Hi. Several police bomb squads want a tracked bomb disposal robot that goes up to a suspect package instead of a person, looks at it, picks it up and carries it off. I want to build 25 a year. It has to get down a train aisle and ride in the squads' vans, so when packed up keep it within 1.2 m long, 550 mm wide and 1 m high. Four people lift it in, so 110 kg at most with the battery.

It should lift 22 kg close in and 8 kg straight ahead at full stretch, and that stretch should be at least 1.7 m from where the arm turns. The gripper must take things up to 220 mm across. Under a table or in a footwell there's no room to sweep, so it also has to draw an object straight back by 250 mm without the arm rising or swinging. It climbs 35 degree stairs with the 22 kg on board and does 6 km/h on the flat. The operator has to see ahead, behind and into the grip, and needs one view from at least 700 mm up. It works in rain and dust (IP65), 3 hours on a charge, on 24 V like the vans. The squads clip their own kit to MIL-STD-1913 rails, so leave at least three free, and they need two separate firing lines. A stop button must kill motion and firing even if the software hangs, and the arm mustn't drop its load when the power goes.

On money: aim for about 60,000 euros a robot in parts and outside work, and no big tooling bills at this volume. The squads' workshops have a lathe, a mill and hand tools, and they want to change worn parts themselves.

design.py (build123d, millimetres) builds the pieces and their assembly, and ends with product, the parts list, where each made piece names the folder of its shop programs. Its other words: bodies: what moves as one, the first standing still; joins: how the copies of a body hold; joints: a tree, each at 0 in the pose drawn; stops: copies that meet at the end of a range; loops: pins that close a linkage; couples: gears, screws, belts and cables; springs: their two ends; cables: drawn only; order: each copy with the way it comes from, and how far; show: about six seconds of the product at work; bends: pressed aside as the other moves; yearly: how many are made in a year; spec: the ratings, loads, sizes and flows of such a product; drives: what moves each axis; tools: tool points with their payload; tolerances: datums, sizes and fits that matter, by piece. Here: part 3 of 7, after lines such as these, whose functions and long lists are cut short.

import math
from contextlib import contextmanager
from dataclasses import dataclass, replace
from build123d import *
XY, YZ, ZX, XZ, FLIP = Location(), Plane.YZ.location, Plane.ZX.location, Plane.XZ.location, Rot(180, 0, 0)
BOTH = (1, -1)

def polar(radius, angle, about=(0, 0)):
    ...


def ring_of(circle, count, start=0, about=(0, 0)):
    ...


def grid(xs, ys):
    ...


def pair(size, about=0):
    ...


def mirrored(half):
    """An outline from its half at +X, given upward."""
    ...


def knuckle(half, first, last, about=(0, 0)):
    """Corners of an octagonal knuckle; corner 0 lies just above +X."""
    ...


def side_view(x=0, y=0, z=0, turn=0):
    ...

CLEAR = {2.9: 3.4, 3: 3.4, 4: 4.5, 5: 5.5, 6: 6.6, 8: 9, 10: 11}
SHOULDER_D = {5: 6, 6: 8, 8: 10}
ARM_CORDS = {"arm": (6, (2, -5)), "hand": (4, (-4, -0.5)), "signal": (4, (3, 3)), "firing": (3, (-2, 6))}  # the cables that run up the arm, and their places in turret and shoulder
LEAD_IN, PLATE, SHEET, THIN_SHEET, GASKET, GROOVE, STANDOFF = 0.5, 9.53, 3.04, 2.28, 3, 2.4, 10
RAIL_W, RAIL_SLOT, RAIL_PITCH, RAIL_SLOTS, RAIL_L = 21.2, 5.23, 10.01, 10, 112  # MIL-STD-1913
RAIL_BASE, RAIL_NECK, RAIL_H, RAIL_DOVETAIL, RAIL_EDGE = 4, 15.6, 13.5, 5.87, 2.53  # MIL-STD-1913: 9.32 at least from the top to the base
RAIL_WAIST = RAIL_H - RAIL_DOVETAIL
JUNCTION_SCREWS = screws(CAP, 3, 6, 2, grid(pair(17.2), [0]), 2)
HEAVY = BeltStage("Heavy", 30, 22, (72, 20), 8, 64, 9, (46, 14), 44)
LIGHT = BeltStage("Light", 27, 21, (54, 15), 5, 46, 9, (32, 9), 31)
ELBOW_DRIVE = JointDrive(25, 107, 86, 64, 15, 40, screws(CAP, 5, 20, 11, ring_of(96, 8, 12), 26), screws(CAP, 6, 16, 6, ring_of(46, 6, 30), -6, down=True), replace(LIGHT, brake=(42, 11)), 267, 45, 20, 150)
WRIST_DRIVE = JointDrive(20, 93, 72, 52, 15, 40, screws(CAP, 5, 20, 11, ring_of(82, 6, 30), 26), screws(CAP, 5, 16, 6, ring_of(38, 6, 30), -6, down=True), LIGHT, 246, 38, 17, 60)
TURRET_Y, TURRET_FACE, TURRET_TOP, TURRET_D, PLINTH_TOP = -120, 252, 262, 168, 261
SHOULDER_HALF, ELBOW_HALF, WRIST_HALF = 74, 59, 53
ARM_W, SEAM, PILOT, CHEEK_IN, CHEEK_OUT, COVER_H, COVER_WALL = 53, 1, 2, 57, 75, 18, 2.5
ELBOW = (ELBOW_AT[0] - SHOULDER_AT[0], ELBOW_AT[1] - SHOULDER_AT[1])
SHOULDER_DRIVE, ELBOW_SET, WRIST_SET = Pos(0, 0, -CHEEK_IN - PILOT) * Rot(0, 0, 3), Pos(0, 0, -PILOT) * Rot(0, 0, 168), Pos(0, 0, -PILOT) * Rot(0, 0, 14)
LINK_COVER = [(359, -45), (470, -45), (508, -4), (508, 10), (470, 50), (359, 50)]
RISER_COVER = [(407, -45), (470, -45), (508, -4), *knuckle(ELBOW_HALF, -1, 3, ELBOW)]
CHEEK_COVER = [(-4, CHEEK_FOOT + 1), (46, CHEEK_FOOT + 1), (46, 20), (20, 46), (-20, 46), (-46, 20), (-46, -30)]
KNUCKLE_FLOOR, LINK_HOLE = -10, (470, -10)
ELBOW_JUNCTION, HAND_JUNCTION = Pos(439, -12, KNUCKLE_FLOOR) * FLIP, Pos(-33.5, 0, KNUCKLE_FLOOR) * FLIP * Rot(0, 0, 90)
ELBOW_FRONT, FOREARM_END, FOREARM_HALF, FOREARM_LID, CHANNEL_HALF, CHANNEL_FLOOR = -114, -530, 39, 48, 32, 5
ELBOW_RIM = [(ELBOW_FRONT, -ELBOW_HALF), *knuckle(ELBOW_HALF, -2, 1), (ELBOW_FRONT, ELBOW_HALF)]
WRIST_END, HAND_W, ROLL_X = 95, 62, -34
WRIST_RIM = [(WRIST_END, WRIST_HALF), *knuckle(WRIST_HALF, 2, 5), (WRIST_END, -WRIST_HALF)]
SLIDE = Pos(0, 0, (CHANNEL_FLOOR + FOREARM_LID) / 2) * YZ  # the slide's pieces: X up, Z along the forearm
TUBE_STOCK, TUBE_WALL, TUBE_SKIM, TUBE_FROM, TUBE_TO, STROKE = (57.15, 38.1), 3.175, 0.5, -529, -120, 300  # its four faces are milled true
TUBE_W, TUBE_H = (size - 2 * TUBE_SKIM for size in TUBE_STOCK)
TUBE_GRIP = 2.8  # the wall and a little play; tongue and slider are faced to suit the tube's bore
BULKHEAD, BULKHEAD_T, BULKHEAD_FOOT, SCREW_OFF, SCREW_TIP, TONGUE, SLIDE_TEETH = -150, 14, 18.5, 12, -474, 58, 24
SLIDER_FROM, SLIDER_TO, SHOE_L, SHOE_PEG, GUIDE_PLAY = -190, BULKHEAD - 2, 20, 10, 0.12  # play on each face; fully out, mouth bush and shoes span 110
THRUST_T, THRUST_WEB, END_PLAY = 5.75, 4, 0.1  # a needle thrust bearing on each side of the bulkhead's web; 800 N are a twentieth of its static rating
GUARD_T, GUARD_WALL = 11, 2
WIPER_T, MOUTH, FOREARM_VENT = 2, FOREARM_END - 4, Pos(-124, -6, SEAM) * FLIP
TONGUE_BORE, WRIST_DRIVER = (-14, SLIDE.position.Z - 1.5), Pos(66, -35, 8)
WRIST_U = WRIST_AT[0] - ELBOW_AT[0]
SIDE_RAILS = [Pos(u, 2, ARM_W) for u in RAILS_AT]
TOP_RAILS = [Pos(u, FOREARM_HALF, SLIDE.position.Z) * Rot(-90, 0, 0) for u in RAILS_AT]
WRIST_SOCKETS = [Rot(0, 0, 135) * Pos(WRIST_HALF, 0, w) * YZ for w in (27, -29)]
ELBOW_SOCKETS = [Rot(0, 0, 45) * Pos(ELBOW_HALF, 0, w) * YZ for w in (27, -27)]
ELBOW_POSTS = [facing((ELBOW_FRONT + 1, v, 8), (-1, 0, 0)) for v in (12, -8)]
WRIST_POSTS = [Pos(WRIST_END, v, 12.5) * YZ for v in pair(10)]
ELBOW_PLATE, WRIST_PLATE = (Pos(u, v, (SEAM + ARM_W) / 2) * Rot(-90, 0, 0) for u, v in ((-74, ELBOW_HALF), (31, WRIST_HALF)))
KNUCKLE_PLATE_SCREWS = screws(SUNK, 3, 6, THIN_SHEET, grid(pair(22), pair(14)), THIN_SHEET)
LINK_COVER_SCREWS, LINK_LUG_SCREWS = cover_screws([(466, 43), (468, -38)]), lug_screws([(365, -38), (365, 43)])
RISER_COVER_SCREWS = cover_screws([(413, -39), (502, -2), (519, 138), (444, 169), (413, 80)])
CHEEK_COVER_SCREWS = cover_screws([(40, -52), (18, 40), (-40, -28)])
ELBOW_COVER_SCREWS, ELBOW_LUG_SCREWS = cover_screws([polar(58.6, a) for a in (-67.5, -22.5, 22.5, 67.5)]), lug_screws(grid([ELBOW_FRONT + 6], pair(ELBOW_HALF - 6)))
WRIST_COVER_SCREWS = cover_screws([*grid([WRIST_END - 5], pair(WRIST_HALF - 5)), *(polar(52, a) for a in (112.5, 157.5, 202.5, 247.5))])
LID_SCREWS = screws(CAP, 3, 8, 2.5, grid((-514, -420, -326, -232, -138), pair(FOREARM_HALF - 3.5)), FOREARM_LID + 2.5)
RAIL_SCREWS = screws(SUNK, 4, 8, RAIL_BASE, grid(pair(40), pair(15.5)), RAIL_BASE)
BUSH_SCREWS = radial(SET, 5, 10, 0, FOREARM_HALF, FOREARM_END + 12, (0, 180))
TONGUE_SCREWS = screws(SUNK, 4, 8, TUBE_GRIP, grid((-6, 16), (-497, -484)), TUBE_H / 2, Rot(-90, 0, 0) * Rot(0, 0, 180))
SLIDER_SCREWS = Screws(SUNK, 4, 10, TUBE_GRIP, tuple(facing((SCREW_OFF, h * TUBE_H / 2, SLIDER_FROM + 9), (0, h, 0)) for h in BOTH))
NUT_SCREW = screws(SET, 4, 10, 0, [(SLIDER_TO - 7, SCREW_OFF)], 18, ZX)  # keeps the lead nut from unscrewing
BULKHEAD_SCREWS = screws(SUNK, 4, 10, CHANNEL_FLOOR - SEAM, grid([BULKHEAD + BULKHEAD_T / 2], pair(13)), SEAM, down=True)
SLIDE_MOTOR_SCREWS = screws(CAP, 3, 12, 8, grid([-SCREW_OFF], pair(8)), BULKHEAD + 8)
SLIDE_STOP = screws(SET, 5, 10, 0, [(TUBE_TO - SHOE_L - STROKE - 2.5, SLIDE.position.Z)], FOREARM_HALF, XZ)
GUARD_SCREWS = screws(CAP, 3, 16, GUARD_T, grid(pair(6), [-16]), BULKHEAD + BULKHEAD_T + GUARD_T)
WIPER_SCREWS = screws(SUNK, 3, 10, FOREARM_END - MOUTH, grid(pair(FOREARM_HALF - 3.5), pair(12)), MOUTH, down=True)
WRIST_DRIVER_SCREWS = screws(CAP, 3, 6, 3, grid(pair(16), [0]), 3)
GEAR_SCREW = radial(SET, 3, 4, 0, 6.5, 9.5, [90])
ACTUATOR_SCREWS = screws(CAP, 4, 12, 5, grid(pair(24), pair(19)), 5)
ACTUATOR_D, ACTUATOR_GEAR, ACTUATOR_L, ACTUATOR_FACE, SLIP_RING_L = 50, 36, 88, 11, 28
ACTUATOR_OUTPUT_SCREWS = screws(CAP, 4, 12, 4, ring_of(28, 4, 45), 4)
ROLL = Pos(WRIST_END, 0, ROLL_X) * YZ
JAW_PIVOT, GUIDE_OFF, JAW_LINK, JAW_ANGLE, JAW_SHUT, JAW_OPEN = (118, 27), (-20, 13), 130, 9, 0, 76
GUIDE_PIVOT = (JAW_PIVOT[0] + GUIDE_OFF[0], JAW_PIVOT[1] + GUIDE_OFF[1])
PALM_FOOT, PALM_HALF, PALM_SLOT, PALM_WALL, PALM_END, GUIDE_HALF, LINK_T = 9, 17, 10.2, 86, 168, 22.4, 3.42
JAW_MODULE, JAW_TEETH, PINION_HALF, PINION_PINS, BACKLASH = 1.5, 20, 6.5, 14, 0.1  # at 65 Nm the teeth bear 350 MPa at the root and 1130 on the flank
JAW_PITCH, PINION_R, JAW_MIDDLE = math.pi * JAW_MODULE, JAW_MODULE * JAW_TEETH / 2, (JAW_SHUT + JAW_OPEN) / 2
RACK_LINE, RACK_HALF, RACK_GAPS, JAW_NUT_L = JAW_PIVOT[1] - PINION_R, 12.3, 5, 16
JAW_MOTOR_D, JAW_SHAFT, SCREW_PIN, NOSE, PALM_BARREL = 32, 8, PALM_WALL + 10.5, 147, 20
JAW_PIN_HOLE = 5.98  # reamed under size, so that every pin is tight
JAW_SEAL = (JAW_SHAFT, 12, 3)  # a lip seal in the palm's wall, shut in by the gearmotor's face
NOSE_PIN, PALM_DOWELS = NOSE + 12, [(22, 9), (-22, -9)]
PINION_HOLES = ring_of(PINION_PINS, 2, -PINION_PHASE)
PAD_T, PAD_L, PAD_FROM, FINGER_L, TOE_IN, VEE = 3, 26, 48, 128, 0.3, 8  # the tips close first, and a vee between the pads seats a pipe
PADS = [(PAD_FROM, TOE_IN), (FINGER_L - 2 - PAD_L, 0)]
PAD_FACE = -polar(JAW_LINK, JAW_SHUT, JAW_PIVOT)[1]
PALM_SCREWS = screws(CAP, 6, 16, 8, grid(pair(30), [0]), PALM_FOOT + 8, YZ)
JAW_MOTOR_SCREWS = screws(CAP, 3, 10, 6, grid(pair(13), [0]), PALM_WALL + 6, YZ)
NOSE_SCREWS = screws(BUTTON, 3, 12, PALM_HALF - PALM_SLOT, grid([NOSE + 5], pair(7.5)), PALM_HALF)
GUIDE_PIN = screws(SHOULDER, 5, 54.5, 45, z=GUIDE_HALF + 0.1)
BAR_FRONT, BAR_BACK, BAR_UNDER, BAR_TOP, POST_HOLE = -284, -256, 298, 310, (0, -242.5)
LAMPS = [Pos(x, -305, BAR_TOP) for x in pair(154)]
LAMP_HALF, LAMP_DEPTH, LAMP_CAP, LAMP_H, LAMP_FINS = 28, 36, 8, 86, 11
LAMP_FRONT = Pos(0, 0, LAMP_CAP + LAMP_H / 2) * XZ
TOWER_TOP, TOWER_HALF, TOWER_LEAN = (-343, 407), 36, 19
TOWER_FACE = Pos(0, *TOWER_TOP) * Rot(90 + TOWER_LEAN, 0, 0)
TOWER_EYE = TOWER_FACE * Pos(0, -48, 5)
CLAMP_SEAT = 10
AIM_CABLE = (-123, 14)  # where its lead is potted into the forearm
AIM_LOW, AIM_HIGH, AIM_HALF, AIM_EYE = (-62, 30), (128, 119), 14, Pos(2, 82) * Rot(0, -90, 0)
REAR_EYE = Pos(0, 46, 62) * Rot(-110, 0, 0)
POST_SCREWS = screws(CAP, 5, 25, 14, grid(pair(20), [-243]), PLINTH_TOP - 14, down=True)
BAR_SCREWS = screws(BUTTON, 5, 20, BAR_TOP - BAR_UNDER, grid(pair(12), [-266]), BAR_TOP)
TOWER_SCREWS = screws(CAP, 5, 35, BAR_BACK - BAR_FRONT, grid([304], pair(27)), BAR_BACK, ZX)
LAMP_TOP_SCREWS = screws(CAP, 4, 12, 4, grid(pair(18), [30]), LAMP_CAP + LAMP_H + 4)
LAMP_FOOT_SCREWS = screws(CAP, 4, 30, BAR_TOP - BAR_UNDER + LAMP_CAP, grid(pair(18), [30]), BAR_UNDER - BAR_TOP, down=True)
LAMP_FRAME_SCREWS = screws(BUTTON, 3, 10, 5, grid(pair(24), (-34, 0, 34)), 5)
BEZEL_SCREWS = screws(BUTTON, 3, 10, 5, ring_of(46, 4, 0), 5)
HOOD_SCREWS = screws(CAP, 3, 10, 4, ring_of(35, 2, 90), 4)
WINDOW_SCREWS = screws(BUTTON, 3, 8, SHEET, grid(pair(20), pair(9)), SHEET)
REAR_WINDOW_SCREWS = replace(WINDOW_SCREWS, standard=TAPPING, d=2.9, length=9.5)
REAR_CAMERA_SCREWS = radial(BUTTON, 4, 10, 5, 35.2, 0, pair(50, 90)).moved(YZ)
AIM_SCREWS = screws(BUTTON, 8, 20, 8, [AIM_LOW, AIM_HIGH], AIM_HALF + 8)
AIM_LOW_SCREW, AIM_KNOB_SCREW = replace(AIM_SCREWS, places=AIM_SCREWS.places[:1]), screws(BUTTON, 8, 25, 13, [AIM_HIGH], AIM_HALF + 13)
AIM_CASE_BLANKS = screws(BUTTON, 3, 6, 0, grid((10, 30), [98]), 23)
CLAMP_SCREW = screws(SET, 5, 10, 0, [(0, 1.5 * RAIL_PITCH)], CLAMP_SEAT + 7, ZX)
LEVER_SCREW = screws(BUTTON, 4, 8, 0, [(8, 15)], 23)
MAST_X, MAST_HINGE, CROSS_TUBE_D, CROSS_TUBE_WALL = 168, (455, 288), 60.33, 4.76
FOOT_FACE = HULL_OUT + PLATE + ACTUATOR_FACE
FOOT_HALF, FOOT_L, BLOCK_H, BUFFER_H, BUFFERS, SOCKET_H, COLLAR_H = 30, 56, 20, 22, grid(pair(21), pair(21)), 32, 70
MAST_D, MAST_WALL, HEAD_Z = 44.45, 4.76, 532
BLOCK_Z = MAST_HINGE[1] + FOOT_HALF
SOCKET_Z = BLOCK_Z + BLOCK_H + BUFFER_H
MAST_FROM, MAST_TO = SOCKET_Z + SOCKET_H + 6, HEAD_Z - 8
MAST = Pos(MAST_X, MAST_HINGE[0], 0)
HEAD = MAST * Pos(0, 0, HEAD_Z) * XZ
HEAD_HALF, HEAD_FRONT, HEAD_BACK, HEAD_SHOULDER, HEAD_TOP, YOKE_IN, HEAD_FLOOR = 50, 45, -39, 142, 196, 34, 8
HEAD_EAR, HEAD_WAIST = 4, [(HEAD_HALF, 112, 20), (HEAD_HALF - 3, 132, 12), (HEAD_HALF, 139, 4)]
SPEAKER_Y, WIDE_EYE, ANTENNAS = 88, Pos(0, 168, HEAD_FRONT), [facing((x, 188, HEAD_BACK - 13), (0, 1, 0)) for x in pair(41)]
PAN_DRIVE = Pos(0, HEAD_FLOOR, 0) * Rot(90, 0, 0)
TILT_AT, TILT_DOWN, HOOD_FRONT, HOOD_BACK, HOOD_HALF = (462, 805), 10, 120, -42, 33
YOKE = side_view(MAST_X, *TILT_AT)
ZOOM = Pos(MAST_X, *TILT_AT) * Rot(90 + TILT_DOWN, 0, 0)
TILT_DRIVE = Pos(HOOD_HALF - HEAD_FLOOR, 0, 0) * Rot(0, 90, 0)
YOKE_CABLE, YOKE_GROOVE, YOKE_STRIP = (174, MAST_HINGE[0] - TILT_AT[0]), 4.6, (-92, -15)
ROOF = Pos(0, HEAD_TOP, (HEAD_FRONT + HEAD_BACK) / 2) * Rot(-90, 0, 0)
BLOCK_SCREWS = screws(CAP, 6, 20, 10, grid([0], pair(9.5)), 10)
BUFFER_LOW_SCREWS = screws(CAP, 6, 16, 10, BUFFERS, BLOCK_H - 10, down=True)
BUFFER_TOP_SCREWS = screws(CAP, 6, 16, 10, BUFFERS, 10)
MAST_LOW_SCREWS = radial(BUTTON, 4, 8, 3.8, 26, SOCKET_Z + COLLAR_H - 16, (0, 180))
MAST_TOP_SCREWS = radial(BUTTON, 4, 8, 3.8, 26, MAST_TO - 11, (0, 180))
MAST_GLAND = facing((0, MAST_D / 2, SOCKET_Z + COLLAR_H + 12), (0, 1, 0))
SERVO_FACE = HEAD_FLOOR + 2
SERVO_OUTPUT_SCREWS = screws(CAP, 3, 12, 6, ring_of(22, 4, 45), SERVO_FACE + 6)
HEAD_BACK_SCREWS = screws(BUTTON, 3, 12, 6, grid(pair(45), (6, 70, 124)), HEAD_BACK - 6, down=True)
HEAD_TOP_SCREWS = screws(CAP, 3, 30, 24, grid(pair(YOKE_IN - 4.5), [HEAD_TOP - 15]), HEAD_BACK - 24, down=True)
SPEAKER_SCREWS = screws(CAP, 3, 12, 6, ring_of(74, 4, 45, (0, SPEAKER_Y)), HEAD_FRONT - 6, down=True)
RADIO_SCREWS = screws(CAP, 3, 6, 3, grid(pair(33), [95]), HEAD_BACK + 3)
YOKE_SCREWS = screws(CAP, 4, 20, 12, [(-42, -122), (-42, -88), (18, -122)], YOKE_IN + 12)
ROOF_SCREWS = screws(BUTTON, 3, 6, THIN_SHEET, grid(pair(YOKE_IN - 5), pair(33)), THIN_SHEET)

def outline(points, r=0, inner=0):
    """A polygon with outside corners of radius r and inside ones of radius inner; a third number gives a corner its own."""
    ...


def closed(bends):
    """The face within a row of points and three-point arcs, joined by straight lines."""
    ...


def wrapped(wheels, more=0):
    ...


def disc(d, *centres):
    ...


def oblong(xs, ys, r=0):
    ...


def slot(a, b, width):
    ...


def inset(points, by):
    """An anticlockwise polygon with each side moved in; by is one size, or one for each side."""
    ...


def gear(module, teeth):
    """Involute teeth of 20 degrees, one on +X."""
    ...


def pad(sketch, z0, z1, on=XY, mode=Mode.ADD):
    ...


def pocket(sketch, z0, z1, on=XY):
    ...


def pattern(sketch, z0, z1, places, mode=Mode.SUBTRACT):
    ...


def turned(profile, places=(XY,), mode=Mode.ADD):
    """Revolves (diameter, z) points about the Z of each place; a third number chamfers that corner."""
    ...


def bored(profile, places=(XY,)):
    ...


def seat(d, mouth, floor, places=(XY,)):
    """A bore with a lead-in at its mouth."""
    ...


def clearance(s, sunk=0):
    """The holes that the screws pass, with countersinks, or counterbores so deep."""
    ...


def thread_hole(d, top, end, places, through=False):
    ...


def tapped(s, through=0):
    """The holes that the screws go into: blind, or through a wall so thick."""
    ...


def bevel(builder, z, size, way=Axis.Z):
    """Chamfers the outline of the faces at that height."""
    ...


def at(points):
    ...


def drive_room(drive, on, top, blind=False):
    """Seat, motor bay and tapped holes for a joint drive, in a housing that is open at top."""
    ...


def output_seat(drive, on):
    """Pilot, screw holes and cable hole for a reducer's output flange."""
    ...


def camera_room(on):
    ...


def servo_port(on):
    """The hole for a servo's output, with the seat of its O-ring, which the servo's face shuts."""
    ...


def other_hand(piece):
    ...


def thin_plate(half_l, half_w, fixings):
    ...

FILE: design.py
def cover_shell(rim, slopes, fixings, relief=()):
    """A faceted cover: a skirt on the rim, facets that lean in by slopes, a flat crown, a boss for each screw, and relief as (sketch, height)."""
    def facets(wall):
        levels = ((wall, -wall), (wall, 7 - wall / 2), ([s + wall / 2 if s > 2 else s + wall for s in slopes], COVER_H - wall))
        return [outline(inset(rim, by)).moved(Pos(0, 0, z)) for by, z in levels]

    spots = [tuple(p.position)[:2] for p in fixings.places]
    with BuildPart() as room:
        loft(facets(COVER_WALL), ruled=True)
        pocket(disc(10, *spots), -COVER_WALL, COVER_H)
    with BuildPart() as shell:
        loft(facets(0), ruled=True)
        for sketch, high in relief:
            pad(sketch, 6, high)
        add(room.part, mode=Mode.SUBTRACT)
        clearance(fixings, COVER_H)
    return shell.part


def ridges(lines):
    for a, b in lines:
        pad(slot(a, b, 4), COVER_H - 1, COVER_H + 1.5)


def gills(places):
    pattern(outline([(-5, -5), (2, -5), (5, 5), (-2, 5)]), COVER_H - 1.2, COVER_H + 1, at(places))


def lugs(fixings):
    """Blocks at a cover's front corners, which bring their screws' heads up to the crown."""
    pattern(oblong((-5.8, 12), pair(5.8), 2), -fixings.grip + 6, COVER_H - fixings.grip, fixings.places, Mode.ADD)
    pattern(disc(10), -fixings.grip, 0, fixings.places, Mode.ADD)
    clearance(fixings, COVER_H)


def make_link_cover():
    with BuildPart() as cover:
        add(cover_shell(LINK_COVER, [12, 10, 10, 10, 4, 6], LINK_COVER_SCREWS))
        lugs(LINK_LUG_SCREWS)
        ridges([((374, 16), (478, 16)), ((374, -2), (492, -2)), ((374, -22), (462, -22))])
    return cover.part


def make_riser_cover():
    with BuildPart() as cover:
        add(cover_shell(RISER_COVER, [12] * len(RISER_COVER), RISER_COVER_SCREWS))
        ridges([((426, v), (484, v)) for v in (2, 20, 70)])
        gills(grid((470, 484, 498), [ELBOW[1]]))
    return other_hand(cover.part)


def make_cheek_cover():
    return other_hand(cover_shell(CHEEK_COVER, [2, 8, 8, 8, 8, 8, 8], CHEEK_COVER_SCREWS))


def make_elbow_cover():
    with BuildPart() as cover:
        add(cover_shell(ELBOW_RIM, [2, 14, 12, 14, 14, 5], ELBOW_COVER_SCREWS))
        lugs(ELBOW_LUG_SCREWS)
        pad(oblong((ELBOW_FRONT + 1, ELBOW_FRONT + 1 + COVER_WALL), (-21, 25)), 0, 14)
        pocket(oblong((ELBOW_FRONT - 1, ELBOW_FRONT + 1), (-18, 22)), 0, COVER_H)
        pocket(oblong((ELBOW_FRONT + 1 + COVER_WALL, ELBOW_FRONT + 7), (-15, 19)), 0, 14)  # a flat for the terminals' nuts
        bored([(CLEAR[4], 0), (CLEAR[4], -4)], ELBOW_POSTS)
        ridges([((-100, 12), (-10, 12)), ((-100, -8), (-40, -8)), ((-100, -20), (-10, -20)), *(((7, hand * 15), (23, hand * 28)) for hand in BOTH)])
        gills(grid((-14, -1, 12, 25), [0]))
    return cover.part


def wrist_cover(terminals):
    panel = outline([(-6, 20), (92, 20), (92, 38), (-15, 38)], 1)
    crease = outline([(-13, -42), (-9, -42), (-2, -28), (92, -28), (92, -24), (-4, -24)], 1, 1)
    with BuildPart() as cover:
        add(cover_shell(WRIST_RIM, [14, 14, 10, 14, 22, 0], WRIST_COVER_SCREWS, [(panel, COVER_H + 1.5), (crease, COVER_H + 1.5), (disc(15, (-34, 31)), COVER_H - 2)]))
        ridges([((-10, 12), (90, 12)), ((-32, -12), (90, -12))])
        gills(grid((-22, -8, 6), [0]))
        if terminals:  # each nut is trapped in an insulating cup, which is potted once the lead is soldered to the post's tip
            pattern(hexagon(9.3), -COVER_WALL - 5.5, 0.5 - COVER_WALL, WRIST_POSTS, Mode.ADD)
            pattern(hexagon(7.3), -COVER_WALL - 14, -COVER_WALL, WRIST_POSTS)
            bored([(CLEAR[4], 0), (CLEAR[4], -4)], WRIST_POSTS)
    return cover.part


def make_wrist_cover():
    return wrist_cover(True)


def make_hand_cover():
    return other_hand(wrist_cover(False))


def make_forearm():
    neck = [(FOREARM_END, FOREARM_HALF, 0), (ELBOW_FRONT - 22, FOREARM_HALF), (ELBOW_FRONT - 2, ELBOW_HALF)]
    with BuildPart() as arm:
        pad(outline([*((p[0], -p[1], *p[2:]) for p in neck), *knuckle(ELBOW_HALF, -2, 1), *neck[::-1]], 3, 10), SEAM, ARM_W)
        bevel(arm, SEAM, 1.5)
        pocket(oblong((FOREARM_END - 1, ELBOW_FRONT), pair(70)), FOREARM_LID, ARM_W)
        pocket(oblong((FOREARM_END - 20, ELBOW_FRONT - 1), pair(CHANNEL_HALF), 6.6), CHANNEL_FLOOR, ARM_W)
        drive_room(ELBOW_DRIVE, ELBOW_SET, ARM_W + PILOT)
        pocket(slot((-130, -20), (-76, -28), 22), 8, ARM_W)  # cable way
        pocket(slot((-122, 4), (-98, -20), 14), 8, ARM_W)
        thread_hole(12, 0, -8, [FOREARM_VENT], True)
        pocket(disc(3.5, AIM_CABLE), SEAM, CHANNEL_FLOOR)
        for s in (LID_SCREWS, WIPER_SCREWS.moved(SLIDE), ELBOW_COVER_SCREWS.moved(Pos(0, 0, ARM_W)), ELBOW_LUG_SCREWS.moved(Pos(0, 0, ARM_W)), KNUCKLE_PLATE_SCREWS.moved(ELBOW_PLATE)):
            tapped(s)
        for s in (SLIDE_STOP, BUSH_SCREWS.moved(SLIDE), *(RAIL_SCREWS.moved(p) for p in TOP_RAILS)):
            tapped(s, FOREARM_HALF - CHANNEL_HALF + 1)
        clearance(BULKHEAD_SCREWS)
        thread_hole(12, 0, -7, ELBOW_SOCKETS[:1], True)
    return arm.part


def make_forearm_lid():
    with BuildPart() as lid:
        pad(outline([(p[1], p[0]) for p in mirrored([(FOREARM_HALF, FOREARM_END), (FOREARM_HALF, ELBOW_FRONT - 22), (ELBOW_HALF - 2, ELBOW_FRONT - 4), (ELBOW_HALF - 2, ELBOW_FRONT - 0.2)])], 0, 10), FOREARM_LID, ARM_W)
        bevel(lid, ARM_W, 1.5)
        for p in LID_SCREWS.places:
            pocket(slot((p.position.X, p.position.Y), (p.position.X, 1.2 * p.position.Y), 7), p.position.Z, ARM_W)
        clearance(LID_SCREWS)
        for place in SIDE_RAILS:
            tapped(RAIL_SCREWS.moved(place), ARM_W - FOREARM_LID)
    return lid.part


def tube_blank():
    with BuildPart() as tube:
        pad(oblong(*(pair(size / 2) for size in TUBE_STOCK), TUBE_WALL), TUBE_FROM, TUBE_TO)
        pocket(oblong(*(pair(size / 2 - TUBE_WALL) for size in TUBE_STOCK)), TUBE_FROM, TUBE_TO)
        pad(oblong(pair(TUBE_W / 2), pair(TUBE_H / 2)), TUBE_FROM, TUBE_TO, mode=Mode.INTERSECT)
    return tube.part


def make_inner_tube():
    with BuildPart() as tube:
        add(tube_blank())
        clearance(TONGUE_SCREWS)
        clearance(SLIDER_SCREWS)
        bored([(CLEAR[4], 2), (CLEAR[4], -3)], NUT_SCREW.places)
        pocket(oblong(pair(BULKHEAD_FOOT + 0.5), (BULKHEAD - 5, TUBE_TO + 5), 4.2), 0, TUBE_H, XZ)  # its tail passes round the bulkhead's foot
        pocket(disc(SHOE_PEG, (0, TUBE_TO - SHOE_L / 2)), -TUBE_W, TUBE_W, YZ)
    return tube.part


def tube_section(more):
    return oblong(pair(TUBE_W / 2 + more), pair(TUBE_H / 2 + more), 1.5 + more)


def make_mouth_bush():
    """One of two like angles. They do not close into a ring, so frost cannot shrink them onto the tube: 50 K change the play by 0.02."""
    (x, y), (wide, high) = (TUBE_W / 2 + GUIDE_PLAY, TUBE_H / 2 + GUIDE_PLAY), (CHANNEL_HALF - 0.03, (FOREARM_LID - CHANNEL_FLOOR) / 2 - 0.03)
    with BuildPart() as bush:
        pad(outline([(x, -high), (wide, -high, 1), (wide, high, 1), (1 - x, high), (1 - x, y), (x, y)]), FOREARM_END, FOREARM_END + 20)
        pocket(disc(4.2, (x - 1.4, y - 1.4)), FOREARM_END, FOREARM_END + 20)  # clears the tube's corner
        bored([(5.1, 0), (5.1, -12)], BUSH_SCREWS.places[:1])
    return bush.part


def make_tube_shoe():
    """It straddles a narrow side of the inner tube's tail; Z points away from the tube."""
    with BuildPart() as shoe:
        pad(oblong(pair((FOREARM_LID - CHANNEL_FLOOR) / 2 - GUIDE_PLAY), pair(SHOE_L / 2)), -9, CHANNEL_HALF - GUIDE_PLAY - TUBE_W / 2)
        bevel(shoe, CHANNEL_HALF - GUIDE_PLAY - TUBE_W / 2, 1)
        pocket(oblong(pair(TUBE_H / 2), pair(SHOE_L)), -9, 0)
        pad(disc(SHOE_PEG + 0.08), -2.5, 0)
    return shoe.part


def mouth_frame(window, thickness):
    with BuildPart() as frame:
        pad(oblong(pair(FOREARM_HALF + 1), pair(25.5), 2), 0, thickness)
        pocket(tube_section(window), 0, thickness)
        pocket(disc(CLEAR[3], *(tuple(p.position)[:2] for p in WIPER_SCREWS.places)), 0, thickness)
    return frame.part


def make_wiper():
    return mouth_frame(-0.3, WIPER_T)


def make_wiper_plate():
    with BuildPart() as plate:
        add(mouth_frame(1, THIN_SHEET))
        clearance(WIPER_SCREWS.moved(Pos(0, 0, -MOUTH)))
    return plate.part


SLIDE_CORDS = {"hand": (0, 12.5), "signal": (0, -12.5), "firing": (-22.3, 12.8)}  # where the cables pass guard, bulkhead and motor


def make_slider():  # carries the lead nut in the inner tube
    wide, high = TUBE_W / 2 - TUBE_GRIP, TUBE_H / 2 - TUBE_GRIP
    with BuildPart() as slider:
        pad(outline([(0, -6.5), (7, -high), (wide, -high), (wide, high), (7, high), (0, 6.5)], 1), SLIDER_FROM, SLIDER_TO)  # the cables pass its cut corners
        pocket(disc(16, (SCREW_OFF, 0)), SLIDER_FROM, SLIDER_TO)
        tapped(SLIDER_SCREWS, 9)
        thread_hole(NUT_SCREW.d, 0, -11, NUT_SCREW.places, True)
    return slider.part


def make_bulkhead():
    end, floor = BULKHEAD + BULKHEAD_T, (CHANNEL_FLOOR - FOREARM_LID) / 2
    with BuildPart() as bulkhead:
        pad(outline([(-BULKHEAD_FOOT, floor), (BULKHEAD_FOOT, floor), (BULKHEAD_FOOT, -12), (25, -5), (25, 15.5), (-14.5, 15.5), (-25, 5), (-25, -5), (-BULKHEAD_FOOT, -11.5)], 1, 3), BULKHEAD, end)
        for x, y in (SLIDE_CORDS["hand"], SLIDE_CORDS["signal"]):
            pocket(slot((x, y), (x, 2 * y), 4.5), BULKHEAD, end)
        for mouth, web in zip((BULKHEAD, end), pair(THRUST_WEB / 2, BULKHEAD + BULKHEAD_T / 2)):
            seat(19.5, mouth, web, [Pos(SCREW_OFF, 0)])
        pocket(disc(8, (SCREW_OFF, 0)), BULKHEAD, end)
        tapped(GUARD_SCREWS)
        pocket(disc(7, (-SCREW_OFF, 0)), BULKHEAD, end)
        clearance(SLIDE_MOTOR_SCREWS, 6)
        tapped(BULKHEAD_SCREWS.seen_from(SLIDE))
    return bulkhead.part


def make_gear_guard():
    """It boxes in the teeth of both gears, and clips each cable into a channel of its own outside its wall."""
    start, gears = BULKHEAD + BULKHEAD_T, grid(pair(SCREW_OFF), [0])
    with BuildPart() as guard:
        pad(outline(mirrored([(10, -18.9), (13, -15.3), (24.8, -15.3), (24.8, 15.3)]), 1), start, start + GUARD_T)
        pocket(disc(SLIDE_TEETH + 3.4, *gears) + oblong(pair(TUBE_W / 2), pair(7)), start, start + GUARD_T - GUARD_WALL)
        pocket(disc(15.5, *gears), start, start + GUARD_T)
        for name, (x, y) in SLIDE_CORDS.items():
            d = ARM_CORDS[name][0]
            pocket(disc(d - 0.1, (x, y)) + slot((x, y), (x, 2 * y), 0.75 * d), start, start + GUARD_T)
        clearance(GUARD_SCREWS)
    return guard.part


def make_slide_gear():
    with BuildPart() as wheel:
        pad(gear(1, SLIDE_TEETH), 1, 7)
        pad(disc(10), 0, 1)
        pad(disc(14), 7, 12.5)
        pocket(disc(6), 0, 12.5)
        thread_hole(3, 1, -4.5, GEAR_SCREW.places, True)
    return wheel.part

def make_wrist_housing():
    half, root = TUBE_W / 2 - TONGUE_SCREWS.grip, WRIST_END
    with BuildPart() as housing:
        pad(outline([(root + TONGUE, half), (root, half), *WRIST_RIM, (root, -half), (root + TONGUE, -half)], 2, 4.2), SEAM, ARM_W)
        for face, way in ((SEAM, -1), (ARM_W, 1)):
            pocket(oblong((root, root + TONGUE + 1), pair(WRIST_HALF)), face, SLIDE.position.Z + way * (TUBE_H / 2 - TONGUE_SCREWS.grip))
        drive_room(WRIST_DRIVE, WRIST_SET, ARM_W + PILOT)
        pocket(outline([(45, -48), (86, -48), (86, -5), (76, -5), (66, -13), (50, -13), (45, -24)], 4.2, 4.2), WRIST_DRIVER.position.Z, ARM_W)  # well for the driver and the cables
        pocket(disc(18, TONGUE_BORE), 80, root + TONGUE, YZ)  # passes the plugs
        for s in (WRIST_COVER_SCREWS.moved(Pos(0, 0, ARM_W)), WRIST_DRIVER_SCREWS.moved(WRIST_DRIVER), KNUCKLE_PLATE_SCREWS.moved(WRIST_PLATE)):
            tapped(s)
        tapped(TONGUE_SCREWS.moved(Pos(-WRIST_U, 0) * SLIDE))
        thread_hole(12, 0, -8, WRIST_SOCKETS[:1], True)
    return housing.part


def make_hand_housing():
    with BuildPart() as housing:
        pad(outline(WRIST_RIM, 2), -HAND_W, 0)
        bevel(housing, 0, 1.5)
        pocket(outline(inset(WRIST_RIM, [10, 9, 9, 9, 10, 8]), 7), -HAND_W, KNUCKLE_FLOOR)
        output_seat(WRIST_DRIVE, WRIST_SET)
        pocket(oblong((30, WRIST_END - 8), pair(WRIST_HALF - 10), 7), KNUCKLE_FLOOR, -5)
        seat(ACTUATOR_D, 0, -9, [ROLL])
        tapped(ACTUATOR_SCREWS.moved(ROLL), 8)
        tapped(JUNCTION_SCREWS.moved(HAND_JUNCTION))
        tapped(WRIST_COVER_SCREWS.moved(Pos(0, 0, HAND_W)).handed(-1))
        thread_hole(12, 0, -10, WRIST_SOCKETS[1:], True)
    return housing.part


def cable_tube(stage):
    with BuildPart() as tube:
        turned([(stage.bore - 3, 0, 0.5), (stage.bore + 5.95, 0), (stage.bore + 5.95, 6, 0.5), (stage.bore - 1.05, 6), (stage.bore - 1.05, stage.top + 4, 0.3), (stage.bore - 3, stage.top + 4, 0.3)])
    return tube.part


def make_heavy_cable_tube():
    return cable_tube(HEAVY)


def make_light_cable_tube():
    return cable_tube(LIGHT)


def rail_section():
    """Neck and dovetail of MIL-STD-1913."""
    flank = (RAIL_W - RAIL_NECK) / 2
    return outline(mirrored([(RAIL_NECK / 2, RAIL_BASE), (RAIL_NECK / 2, RAIL_WAIST), (RAIL_W / 2, RAIL_WAIST + flank), (RAIL_W / 2, RAIL_H - RAIL_EDGE), (RAIL_W / 2 - RAIL_EDGE, RAIL_H)]))


def make_rail():
    ear = [(RAIL_L / 2, 11), (48, 11), (45, 21.5), (35, 21.5), (30, 11)]
    with BuildPart() as rail:
        pad(outline(mirrored([(x, -y) for x, y in ear[::-1]] + ear), 3, 3), 0, RAIL_BASE)
        pad(rail_section(), 3 - RAIL_L / 2, RAIL_L / 2 - 3, YZ)
        pattern(oblong(pair(RAIL_SLOT / 2), pair(RAIL_W)), RAIL_H - 3, RAIL_H, [Pos((k - (RAIL_SLOTS - 1) / 2) * RAIL_PITCH, 0) for k in range(RAIL_SLOTS)])
        clearance(RAIL_SCREWS)
    return rail.part


# ---- Gripper


def make_gripper_flange():
    with BuildPart() as flange:
        pad(wrapped([(-28, 0, 11), (0, -1, 22), (28, 0, 11), (0, 1, 22)]), -1.5, PALM_FOOT)
        seat(38, -1.5, 0)
        pocket(disc(13), 0, PALM_FOOT)
        clearance(ACTUATOR_OUTPUT_SCREWS, 5)
        tapped(PALM_SCREWS.seen_from(YZ), PALM_FOOT + 1.5)
        pocket(disc(4, *PALM_DOWELS), -1.5, PALM_FOOT)
    return flange.part


PALM_WAIST, PALM_EDGE = 20.5, GUIDE_PIVOT[1] + 7


def make_palm():
    half = [(39, PALM_FOOT, 1), (39, PALM_FOOT + 8, 1), (PALM_WAIST, PALM_FOOT + 8), (PALM_WAIST, 70), (PALM_EDGE, 93), (PALM_EDGE, 105), (PALM_EDGE - 10, 128), (11, PALM_END)]
    with BuildPart() as palm:
        pad(outline([(p[1], p[0], *p[2:]) for p in mirrored(half)], 5, 4.2), -PALM_HALF, PALM_HALF)
        pad(oblong((PALM_FOOT, PALM_WALL), pair(14)), -PALM_BARREL, PALM_BARREL)
        pocket(oblong((PALM_WALL + 6, PALM_END + 5), pair(PALM_SLOT), 4.2), -PALM_EDGE - 1, PALM_EDGE + 1, XZ)
        for hand in BOTH:
            pocket(oblong((50, PALM_END + 5), pair(PALM_SLOT), 4.2), hand * PALM_WAIST, hand * (PALM_EDGE + 1), XZ)
            pocket(disc(JAW_PIN_HOLE, (JAW_PIVOT[0], hand * JAW_PIVOT[1])), -PALM_HALF, PALM_HALF)
            pocket(disc(SHOULDER_D[GUIDE_PIN.d], (GUIDE_PIVOT[0], hand * GUIDE_PIVOT[1])), -PALM_HALF, PALM_HALF)
            clearance(NOSE_SCREWS.handed(hand))
        bored([(JAW_MOTOR_D + 1, PALM_FOOT), (JAW_MOTOR_D + 1, PALM_WALL), (9, PALM_WALL), (9, PALM_WALL + 6)], [YZ])
        pocket(disc(JAW_SEAL[1]), PALM_WALL, PALM_WALL + JAW_SEAL[2], YZ)
        pocket(disc(JAW_PIN_HOLE, (NOSE_PIN, 0)), -PALM_HALF, PALM_HALF)
        clearance(JAW_MOTOR_SCREWS)
        clearance(PALM_SCREWS)
        pocket(disc(4.03, *PALM_DOWELS), PALM_FOOT, PALM_FOOT + 5, YZ)
        pocket(disc(7, (16, 0)), -PALM_BARREL, 0)  # the jaw camera's lead
    return palm.part


def make_nose_block():
    with BuildPart() as block:
        pad(oblong((NOSE, NOSE + 26), pair(11.5)), -PALM_SLOT, PALM_SLOT)
        seat(8, NOSE, NOSE + 7, [YZ])
        pocket(disc(6, (NOSE_PIN, 0)), -PALM_SLOT, PALM_SLOT)  # its pin takes the lead screw's 3.1 kN into the palm
        thread_hole(8, NOSE + 26, NOSE + 19, [YZ], True)
        pocket(disc(6.8), NOSE + 16.5, NOSE + 19, YZ)
        for hand in BOTH:
            tapped(NOSE_SCREWS.handed(hand))
    return block.part


def rack_blank():
    with BuildPart() as blank:
        pad(oblong(pair(RACK_HALF), pair(RACK_LINE + JAW_MODULE)), 0.1 - PALM_SLOT, PALM_SLOT - 0.1)
        thread_hole(16, RACK_HALF, -RACK_HALF, [YZ], True)
    return blank.part


def make_jaw_rack():
    root, tip = RACK_LINE - 1.25 * JAW_MODULE, RACK_LINE + JAW_MODULE
    half = lambda y: (JAW_PITCH + 2 * BACKLASH) / 4 + (y - RACK_LINE) * math.tan(math.radians(20))
    gap = outline(mirrored([(half(root), root), (half(tip + 1), tip + 1)]))
    with BuildPart() as rack:
        add(rack_blank())
        pattern(gap, -PALM_SLOT, PALM_SLOT, [Rot(0, 0, a) * Pos((k - RACK_GAPS // 2) * JAW_PITCH, 0) for a in (0, 180) for k in range(RACK_GAPS)])
    return rack.part


def make_jaw_pinion(stock=0):
    with BuildPart() as pinion:
        pad(gear(JAW_MODULE, JAW_TEETH), -PINION_HALF, PINION_HALF)
        pocket(disc(8 - 2 * stock), -PINION_HALF, PINION_HALF)
        pocket(disc(3 - 2 * stock, *PINION_HOLES), -PINION_HALF, PINION_HALF)
    return pinion.part


def make_drive_link():
    with BuildPart() as link:
        pad(outline([(-10.5, -9, 8.9), (12, -9), (22, -7.5), (JAW_LINK + 6.5, -6.5, 6.4), (JAW_LINK + 6.5, 6.5, 6.4), (22, 7.5), (12, 9), (-10.5, 9, 8.9)], 5, 5), 0, LINK_T)
        pocket(disc(6.03, (0, 0), (JAW_LINK, 0)), 0, LINK_T)
        pocket(disc(3, *ring_of(PINION_PINS, 2)), 0, LINK_T)
    return link.part


GUIDE_FORKS = ((-12, 39), (JAW_LINK - 19, JAW_LINK + 12))


def make_guide_link():
    with BuildPart() as link:
        pad(outline([(-5.5, -8, 6), (42, 4, 60), (JAW_LINK - 38, 4, 60), (JAW_LINK + 5.5, -8, 6), (JAW_LINK + 8, 5, 6), (JAW_LINK - 36, 15, 70), (40, 15, 70), (-8, 5, 6)]), -GUIDE_HALF, GUIDE_HALF)
        for fork in GUIDE_FORKS:
            pocket(oblong(fork, pair(PALM_HALF + 0.1), 3), -20, 20, XZ)
        pattern(slot((50, 0), (84, 0), 7), -20, 20, [XZ * Pos(0, w) for w in pair(9)])
        pocket(disc(6.03, (0, 0), (JAW_LINK, 0)), -GUIDE_HALF, GUIDE_HALF)
    return link.part


def make_finger():
    under, heel, toe = PAD_FACE + PAD_T, PADS[0][0] + PAD_L + 1, PADS[1][0] - 1
    vee = [(heel, under + TOE_IN, 1), ((heel + toe) / 2, under + VEE, 4.2), (toe, under, 1)]
    with BuildPart() as finger:
        pad(outline([(-29, 9, 5), (-5, -8), (24, -8), (PAD_FROM - 4, under + TOE_IN), *vee, (FINGER_L, under, 1), (FINGER_L, under + 7, 3), (60, 8, 60), (10, 19.5, 30), (-25, 19.5, 5)], 5, 7), -PALM_HALF, PALM_HALF)
        for hand in BOTH:
            pocket(outline([(-45, 7.6), (9, 7.6), (9, -30), (-45, -30)], 7), hand * (PINION_HALF - 0.1), hand * PALM_HALF)
        pocket(disc(JAW_PIN_HOLE), -PALM_HALF, PALM_HALF)
        pocket(disc(SHOULDER_D[GUIDE_PIN.d], GUIDE_OFF), -PALM_HALF, PALM_HALF)
        pocket(slot((30, 2), (74, -8), 13.2), -PALM_HALF, PALM_HALF)  # lightens it
    return finger.part


def make_finger_pad():
    with BuildPart() as rubber:
        pad(oblong((0, PAD_L), pair(PALM_HALF - 1), 2), 0, PAD_T)
        pattern(oblong(pair(0.75), pair(PALM_HALF)), PAD_T - 1.5, PAD_T, at(grid((3, 8, 13, 18, 23), [0])))  # grooves that lead water out to both sides
    return rubber.part


# ---- Driving lamps and cameras


def make_bar_post():
    with BuildPart() as post:
        pad(outline([(-250, PLINTH_TOP), (-235, PLINTH_TOP), (-235, 280), (BAR_BACK + 3, BAR_UNDER), (BAR_FRONT + 1, BAR_UNDER), (BAR_FRONT + 1, 288), (-250, 268, 10)], 1), -30, 30, YZ)
        pocket(disc(9, POST_HOLE), PLINTH_TOP, BAR_UNDER)  # cable way
        tapped(POST_SCREWS)
        tapped(BAR_SCREWS)
    return post.part


def make_lamp_bar():
    with BuildPart() as bar:
        pad(oblong(pair(180), (BAR_FRONT, BAR_BACK), 4), BAR_UNDER, BAR_TOP)
        for s in (BAR_SCREWS, TOWER_SCREWS, *(LAMP_FOOT_SCREWS.moved(p) for p in LAMPS)):
            clearance(s)
        pattern(disc(7, (0, 27)), BAR_UNDER - BAR_TOP, 0, LAMPS)
    return bar.part


def lamp_section(more=0):
    return outline([(-LAMP_HALF - more, -6 * more, 3.4 * more), (LAMP_HALF + more, -6 * more, 3.4 * more), *((x, LAMP_DEPTH + LAMP_HALF + more, LAMP_HALF + more) for x in pair(LAMP_HALF + more)[::-1])])


def make_lamp_body():
    fins = [Pos(0, LAMP_DEPTH) * Rot(0, 0, 180 * k / (LAMP_FINS - 1)) for k in range(LAMP_FINS)] + [Pos(0, y) * Rot(0, 0, a) for y in (13, 20.5, 28) for a in (0, 180)]
    with BuildPart() as body:
        pad(lamp_section(), LAMP_CAP, LAMP_CAP + LAMP_H)
        pocket(outline(mirrored([(20, -2), (20, 22), (13, 24), (13, 36), (19, 39), (13, 50), (0, 55)]), 1, 1), LAMP_CAP, LAMP_CAP + LAMP_H)
        pattern(slot((LAMP_HALF - 2.5, 0), (LAMP_HALF + 3, 0), 3.6), LAMP_CAP, LAMP_CAP + LAMP_H, fins)
        for s in (LAMP_TOP_SCREWS, LAMP_FOOT_SCREWS, LAMP_FRAME_SCREWS.moved(LAMP_FRONT)):
            tapped(s)
    return body.part


def make_lamp_top():
    top = 2 * LAMP_CAP + LAMP_H
    with BuildPart() as cap:
        pad(lamp_section(1), top - LAMP_CAP, top)
        bevel(cap, top, 3)
        pattern(slot((0, 42), (0, 56), 5), top - 2, top, at(grid((-10, 0, 10), [0])))
        clearance(LAMP_TOP_SCREWS, 5)
    return cap.part


def make_lamp_foot():
    with BuildPart() as cap:
        pad(lamp_section(1), 0, LAMP_CAP)
        clearance(LAMP_FOOT_SCREWS)
        pocket(disc(7, (0, 27)), 0, LAMP_CAP)
    return cap.part


def make_lamp_frame():
    """As high as the body, so that both caps bed on it; the lens is bonded against its lip."""
    with BuildPart() as frame:
        pad(oblong(pair(LAMP_HALF), pair(LAMP_H / 2)), 0, 5)
        pocket(oblong(pair(17), pair(38), 3), 0, 5)
        pocket(oblong(pair(21), pair(41), 3), 0, 3.1)
        clearance(LAMP_FRAME_SCREWS)
    return frame.part


def make_lamp_lens():
    with BuildPart() as lens:
        pad(oblong(pair(20.8), pair(40.8), 3), 0, 3)
    return lens.part


def make_camera_tower():
    foot = polar((TOWER_TOP[1] - 292) / math.cos(math.radians(TOWER_LEAN)), TOWER_LEAN - 90, TOWER_TOP)
    with BuildPart() as tower:
        pad(outline([foot, (BAR_FRONT, foot[1]), (BAR_FRONT, TOWER_TOP[1]), TOWER_TOP]), -TOWER_HALF, TOWER_HALF, YZ)
        turned([(0, -5), (64, -5), (64, 0, 3), (0, 0)], [TOWER_EYE])
        camera_room(TOWER_EYE)
        pocket(oblong((326, TOWER_TOP[1] - 6), pair(TOWER_HALF - 5), 7), BAR_FRONT - 25, BAR_FRONT, ZX)  # the camera's bore opens into it all round
        pocket(disc(9, *grid((-21, 0, 21), [-9])), -4, 0, TOWER_FACE)
        pattern(slot((0, -90), (0, -112), 6.5), -2, 0, [TOWER_FACE * Pos(x, 0) for x in (-24, 0, 24)])
        tapped(BEZEL_SCREWS.moved(TOWER_EYE))
        tapped(TOWER_SCREWS)
    return tower.part


def make_bezel():
    with BuildPart() as bezel:
        turned([(23, 0), (55, 0), (55, 5, 1), (32, 5), (23, 0.5)])
        clearance(BEZEL_SCREWS)
    return bezel.part


def make_camera_window():
    with BuildPart() as window:
        pad(outline(mirrored([(0, -19, 30), (26, -13), (26, 13), (0, 19, 30)]), 3), 0, SHEET)
        pocket(disc(23), 0, SHEET)
        clearance(WINDOW_SCREWS)
    return window.part


def make_rear_camera_case():
    face = [tuple((REAR_EYE * Pos(0, y)).position)[1:] for y in (24, -24)]
    with BuildPart() as case:
        pad(outline([(14, 20), (14, 36), *face, (-18, 100), (-14, 20)], 2), -28, 28, YZ)
        pad(closed([[(0, 0)], [polar(REAR_CAMERA_SCREWS.places[0].position.length, a) for a in (25, 90, 155)]]), -28, 28, YZ)
        pocket(disc(CROSS_TUBE_D + 0.05), -28, 28, YZ)
        camera_room(REAR_EYE)
        pocket(outline([(-4, 20), (5, 20), (10, 66), (22, 66), (22, 80), (-4, 84)]), -4, 4, YZ)  # cable way
        clearance(REAR_CAMERA_SCREWS)
        tapped(REAR_WINDOW_SCREWS.moved(REAR_EYE))
    return case.part


CLAMP_SPAN, CLAMP_GROOVE, CLAMP_JAW = (-78, 22), RAIL_NECK + 2 * RAIL_DOVETAIL + 0.3, 4.6


def make_aim_clamp():
    with BuildPart() as clamp:
        pad(outline([(CLAMP_SPAN[0], 9, 3), (-44, 9, 7), (-34, CLAMP_JAW, 0), (CLAMP_SPAN[1], CLAMP_JAW, 0), (CLAMP_SPAN[1], 22, 6), (-42, 22), (-46, 46, 14), (CLAMP_SPAN[0], 46, 15)], 0, 4.2), -18, 18)
        pocket(oblong((-90, 30), (14, 50)), AIM_HALF, 18)
        pocket(outline([(p[1], p[0]) for p in mirrored([(CLAMP_GROOVE / 2 - 6.1, CLAMP_SEAT - 6), (CLAMP_GROOVE / 2, CLAMP_SEAT + 0.1)])]), -90, 30, YZ)
        for hand in BOTH:
            pocket(oblong(pair(4.5, -40), (0, 50)), hand * 11, hand * 18)  # lets a key reach the rail's screws
        pad(wrapped([(-24, 14, 7), (*tuple(LEVER_SCREW.places[0].position)[:2], 5.5)]), AIM_HALF, LEVER_SCREW.places[0].position.Z)  # its folded lever
        tapped(LEVER_SCREW)
        tapped(AIM_SCREWS)
        thread_hole(CLAMP_SCREW.d, 6, -8, CLAMP_SCREW.places, True)
    return clamp.part


def make_aim_arm():
    with BuildPart() as arm:
        pad(outline([(AIM_LOW[0] - 13, 17, 12), (-40, 20), (-30, 25), (78, 22, 14), (AIM_HIGH[0] + 19, AIM_HIGH[1] + 6, 12), (AIM_HIGH[0] - 5, AIM_HIGH[1] + 19, 12), (68, 42), (AIM_LOW[0] - 13, 43, 12)], 6, 6), AIM_HALF, AIM_HALF + AIM_SCREWS.grip)
        bevel(arm, AIM_HALF + AIM_SCREWS.grip, 1.5)
        pad(disc(22, (68, 42)), -4, AIM_HALF + AIM_SCREWS.grip - 2)  # the knuckle at its bend
        fillet(arm.edges(Select.NEW).filter_by(Axis.Z), 3)
        clearance(AIM_SCREWS)
    return arm.part


def make_aim_knob():
    floor = AIM_KNOB_SCREW.grip - AIM_SCREWS.grip
    with BuildPart() as knob:
        turned([(CLEAR[8], 0), (26, 0, 0.5), (26, 16, 1), (16, 16, 0.5), (16, floor), (CLEAR[8], floor)])
    return knob.part


def make_aim_case():
    x, y = AIM_EYE.position.X, AIM_EYE.position.Y
    with BuildPart() as case:
        pad(outline([(x, y - 23, 2.5), (92, y - 23), (AIM_HIGH[0] + 17, AIM_HIGH[1] - 1, 11), (AIM_HIGH[0] - 1, AIM_HIGH[1] + 17, 11), (96, y + 19), (88, y + 23), (x, y + 23, 2.5)], 4, 7), -23, 23)
        pocket(oblong((x + 36, 84), pair(18, y), 7), -23, 9)
        pocket(slot((98, y), (AIM_HIGH[0] - 14, AIM_HIGH[1] - 18), 16), -23, 9)
        for hand in BOTH:
            pocket(outline([(66, 48), (170, 48), (170, 150), (104, 150), (94, 92)]), hand * AIM_HALF, hand * 23)
        bevel(case, 23, 2)
        camera_room(AIM_EYE)
        pocket(disc(7, (x + 27, y)), -23, -8)
        tapped(AIM_SCREWS)
        tapped(AIM_CASE_BLANKS)
        tapped(HOOD_SCREWS.moved(AIM_EYE))
    return case.part


def make_aim_hood():
    with BuildPart() as hood:
        turned([(23, 0), (46, 0, 0.5), (46, 66, 1), (42, 66, 0.5), (42, 4), (23, 4)])
        clearance(HOOD_SCREWS)
    return hood.part


# ---- Mast and head


MAST_FOOT = side_view(FOOT_FACE, *MAST_HINGE)


def make_mast_foot():
    with BuildPart() as foot:
        pad(outline([(FOOT_HALF, FOOT_HALF), (-FOOT_HALF, FOOT_HALF), *knuckle(FOOT_HALF, 4, 7)], 4), -1.5, FOOT_L)
        bevel(foot, FOOT_L, 3)
        seat(38, -1.5, 0)
        seat(15, FOOT_L, 6)  # blind: its floor shuts the actuator's hollow shaft
        clearance(ACTUATOR_OUTPUT_SCREWS, FOOT_L)
        tapped(BLOCK_SCREWS.moved(MAST * Pos(0, 0, BLOCK_Z)).seen_from(MAST_FOOT))
    return foot.part


def clover():
    lobe = [(37, 8, 3), (37, 37, 16), (8, 37, 3), (0, 30, 4.2)]
    return outline([(*tuple((Rot(0, 0, a) * Pos(x, y)).position)[:2], r) for a in range(0, 360, 90) for x, y, r in lobe])


def make_spring_block():
    with BuildPart() as block:
        pad(clover(), 0, BLOCK_H)
        clearance(BLOCK_SCREWS, 11)
        clearance(BUFFER_LOW_SCREWS, 11)
    return block.part


def make_mast_socket():
    with BuildPart() as socket:
        pad(clover(), 0, SOCKET_H)
        pad(disc(52), SOCKET_H, COLLAR_H)
        seat(MAST_D + 0.15, COLLAR_H, MAST_FROM - SOCKET_Z)
        pocket(disc(32), 0, COLLAR_H)
        clearance(BUFFER_TOP_SCREWS, COLLAR_H)
        clearance(MAST_LOW_SCREWS.moved(Pos(0, 0, -SOCKET_Z)))
    return socket.part


def make_mast_tube():
    with BuildPart() as tube:
        pad(disc(MAST_D), MAST_FROM, MAST_TO)
        pocket(disc(MAST_D - 2 * MAST_WALL), MAST_FROM, MAST_TO)
        thread_hole(4, -3, -9, MAST_LOW_SCREWS.places + MAST_TOP_SCREWS.places, True)
        thread_hole(12, 1, -7, [MAST_GLAND], True)
    return tube.part


def make_mast_cap():
    top = HEAD_Z + HEAD_FLOOR - SERVO_FACE
    with BuildPart() as cap:
        turned([(13, MAST_TO - 18), (52, MAST_TO - 18, 0.5), (52, MAST_TO - 4), (64, MAST_TO - 4, 2), (64, top + 1, 0.5), (13, top + 1)])
        seat(MAST_D + 0.15, MAST_TO - 18, MAST_TO)
        pocket(disc(30), top, top + 1)
        clearance(SERVO_OUTPUT_SCREWS.moved(HEAD * PAN_DRIVE).seen_from(MAST))
        clearance(MAST_TOP_SCREWS)
    return cap.part


def make_head_body():
    with BuildPart() as body:
        pad(outline(mirrored([(HEAD_HALF, 0, 4), *HEAD_WAIST, (HEAD_HALF, HEAD_TOP - 8, 4), (YOKE_IN, HEAD_TOP - 8), (YOKE_IN, HEAD_TOP)])), HEAD_BACK, HEAD_FRONT)
        pocket(outline(mirrored([(41, HEAD_FLOOR), (41, HEAD_SHOULDER - 6), (YOKE_IN - 9, HEAD_SHOULDER - 6, 4), (YOKE_IN - 9, HEAD_TOP - 5)]), 10), HEAD_BACK, HEAD_FRONT - 6)
        pocket(disc(61, (0, SPEAKER_Y)), 0, HEAD_FRONT)
        pocket(oblong(pair(60), (-1, 12)), HEAD_FRONT - 1.5, HEAD_FRONT)
        camera_room(WIDE_EYE)
        servo_port(PAN_DRIVE)
        pocket(disc(7, YOKE_CABLE), 0, YOKE_IN, YZ)
        clearance(SPEAKER_SCREWS)
        tapped(HEAD_BACK_SCREWS)
        tapped(HEAD_TOP_SCREWS)
        tapped(ROOF_SCREWS.moved(ROOF))
        tapped(WINDOW_SCREWS.moved(WIDE_EYE), 6)
        for hand in BOTH:
            pocket(oblong((HEAD_SHOULDER, HEAD_TOP + 5), (HEAD_BACK + HEAD_EAR, HEAD_FRONT + 5), 2.2), hand * YOKE_IN, hand * HEAD_HALF, YZ)  # the ear behind the yoke shuts the antennas' room
            pattern(slot((0, -18), (0, 26), 4.5), *sorted((hand * (HEAD_HALF - 2), hand * HEAD_HALF)), [YZ * Pos(y, 0) for y in (62, 73, 84, 95)])
            tapped(YOKE_SCREWS.handed(hand).moved(YOKE).seen_from(HEAD), 13)
    return body.part


def make_roof_plate():
    return thin_plate(YOKE_IN - 1, 41, ROOF_SCREWS)


def make_head_back():
    with BuildPart() as back:
        pad(outline(mirrored([(HEAD_HALF, 0), (HEAD_HALF, HEAD_TOP - 8)]), 4), HEAD_BACK - 6, HEAD_BACK)
        pad(outline(mirrored([(44, HEAD_TOP - 9), (44, HEAD_TOP - 8), (YOKE_IN, HEAD_TOP - 8), (YOKE_IN, HEAD_TOP)]), 0, 4.2), HEAD_BACK - 3, HEAD_BACK)
        pad(oblong(pair(HEAD_HALF), (132, HEAD_TOP - 8), 4), HEAD_BACK - 24, HEAD_BACK)
        pocket(outline(mirrored([(46, 140), (46, HEAD_TOP - 16), (36, HEAD_TOP - 16), (32, HEAD_TOP - 21)]), 4.2, 4.2), HEAD_BACK - 20, HEAD_BACK)
        clearance(HEAD_TOP_SCREWS)
        clearance(HEAD_BACK_SCREWS)
        tapped(RADIO_SCREWS, 6)
        thread_hole(8, 0, -9, ANTENNAS, True)
    return back.part


def yoke_arm():
    foot = HEAD_Z + HEAD_SHOULDER - TILT_AT[1]
    front, back = MAST_HINGE[0] - HEAD_FRONT - TILT_AT[0], MAST_HINGE[0] - HEAD_BACK - HEAD_EAR - TILT_AT[0] - 0.2
    with BuildPart() as arm:
        pad(outline([(front, foot), (back, foot), (back, -77), (20, 22, 16), (-20, 22, 16), (-26, -77), (front, -77)], 2.5, 7), YOKE_IN, HEAD_HALF)
        bevel(arm, HEAD_HALF, 2)
        pocket(oblong((-34, -8), (foot + 5, -84), 7), YOKE_IN, HEAD_HALF - 4)
        clearance(YOKE_SCREWS, 5)
    return arm.part


def make_yoke_left():
    drive = YOKE.inverse() * ZOOM * TILT_DRIVE
    with BuildPart() as arm:
        add(yoke_arm())
        pocket(disc(30), 0, SERVO_FACE, drive)
        pocket(slot((0, 0), (0, -100), YOKE_GROOVE), YOKE_IN, YOKE_IN + 11)  # cable way
        clearance(SERVO_OUTPUT_SCREWS.moved(drive), 12)
    return arm.part


def make_yoke_strip():  # shuts the cable way against rain
    with BuildPart() as strip:
        pad(oblong(pair(YOKE_GROOVE / 2 + 0.2), YOKE_STRIP), 0, GASKET)
    return strip.part


def make_yoke_right():
    with BuildPart() as arm:
        add(other_hand(yoke_arm()))
        pocket(disc(6), -HEAD_HALF, -YOKE_IN)
    return arm.part
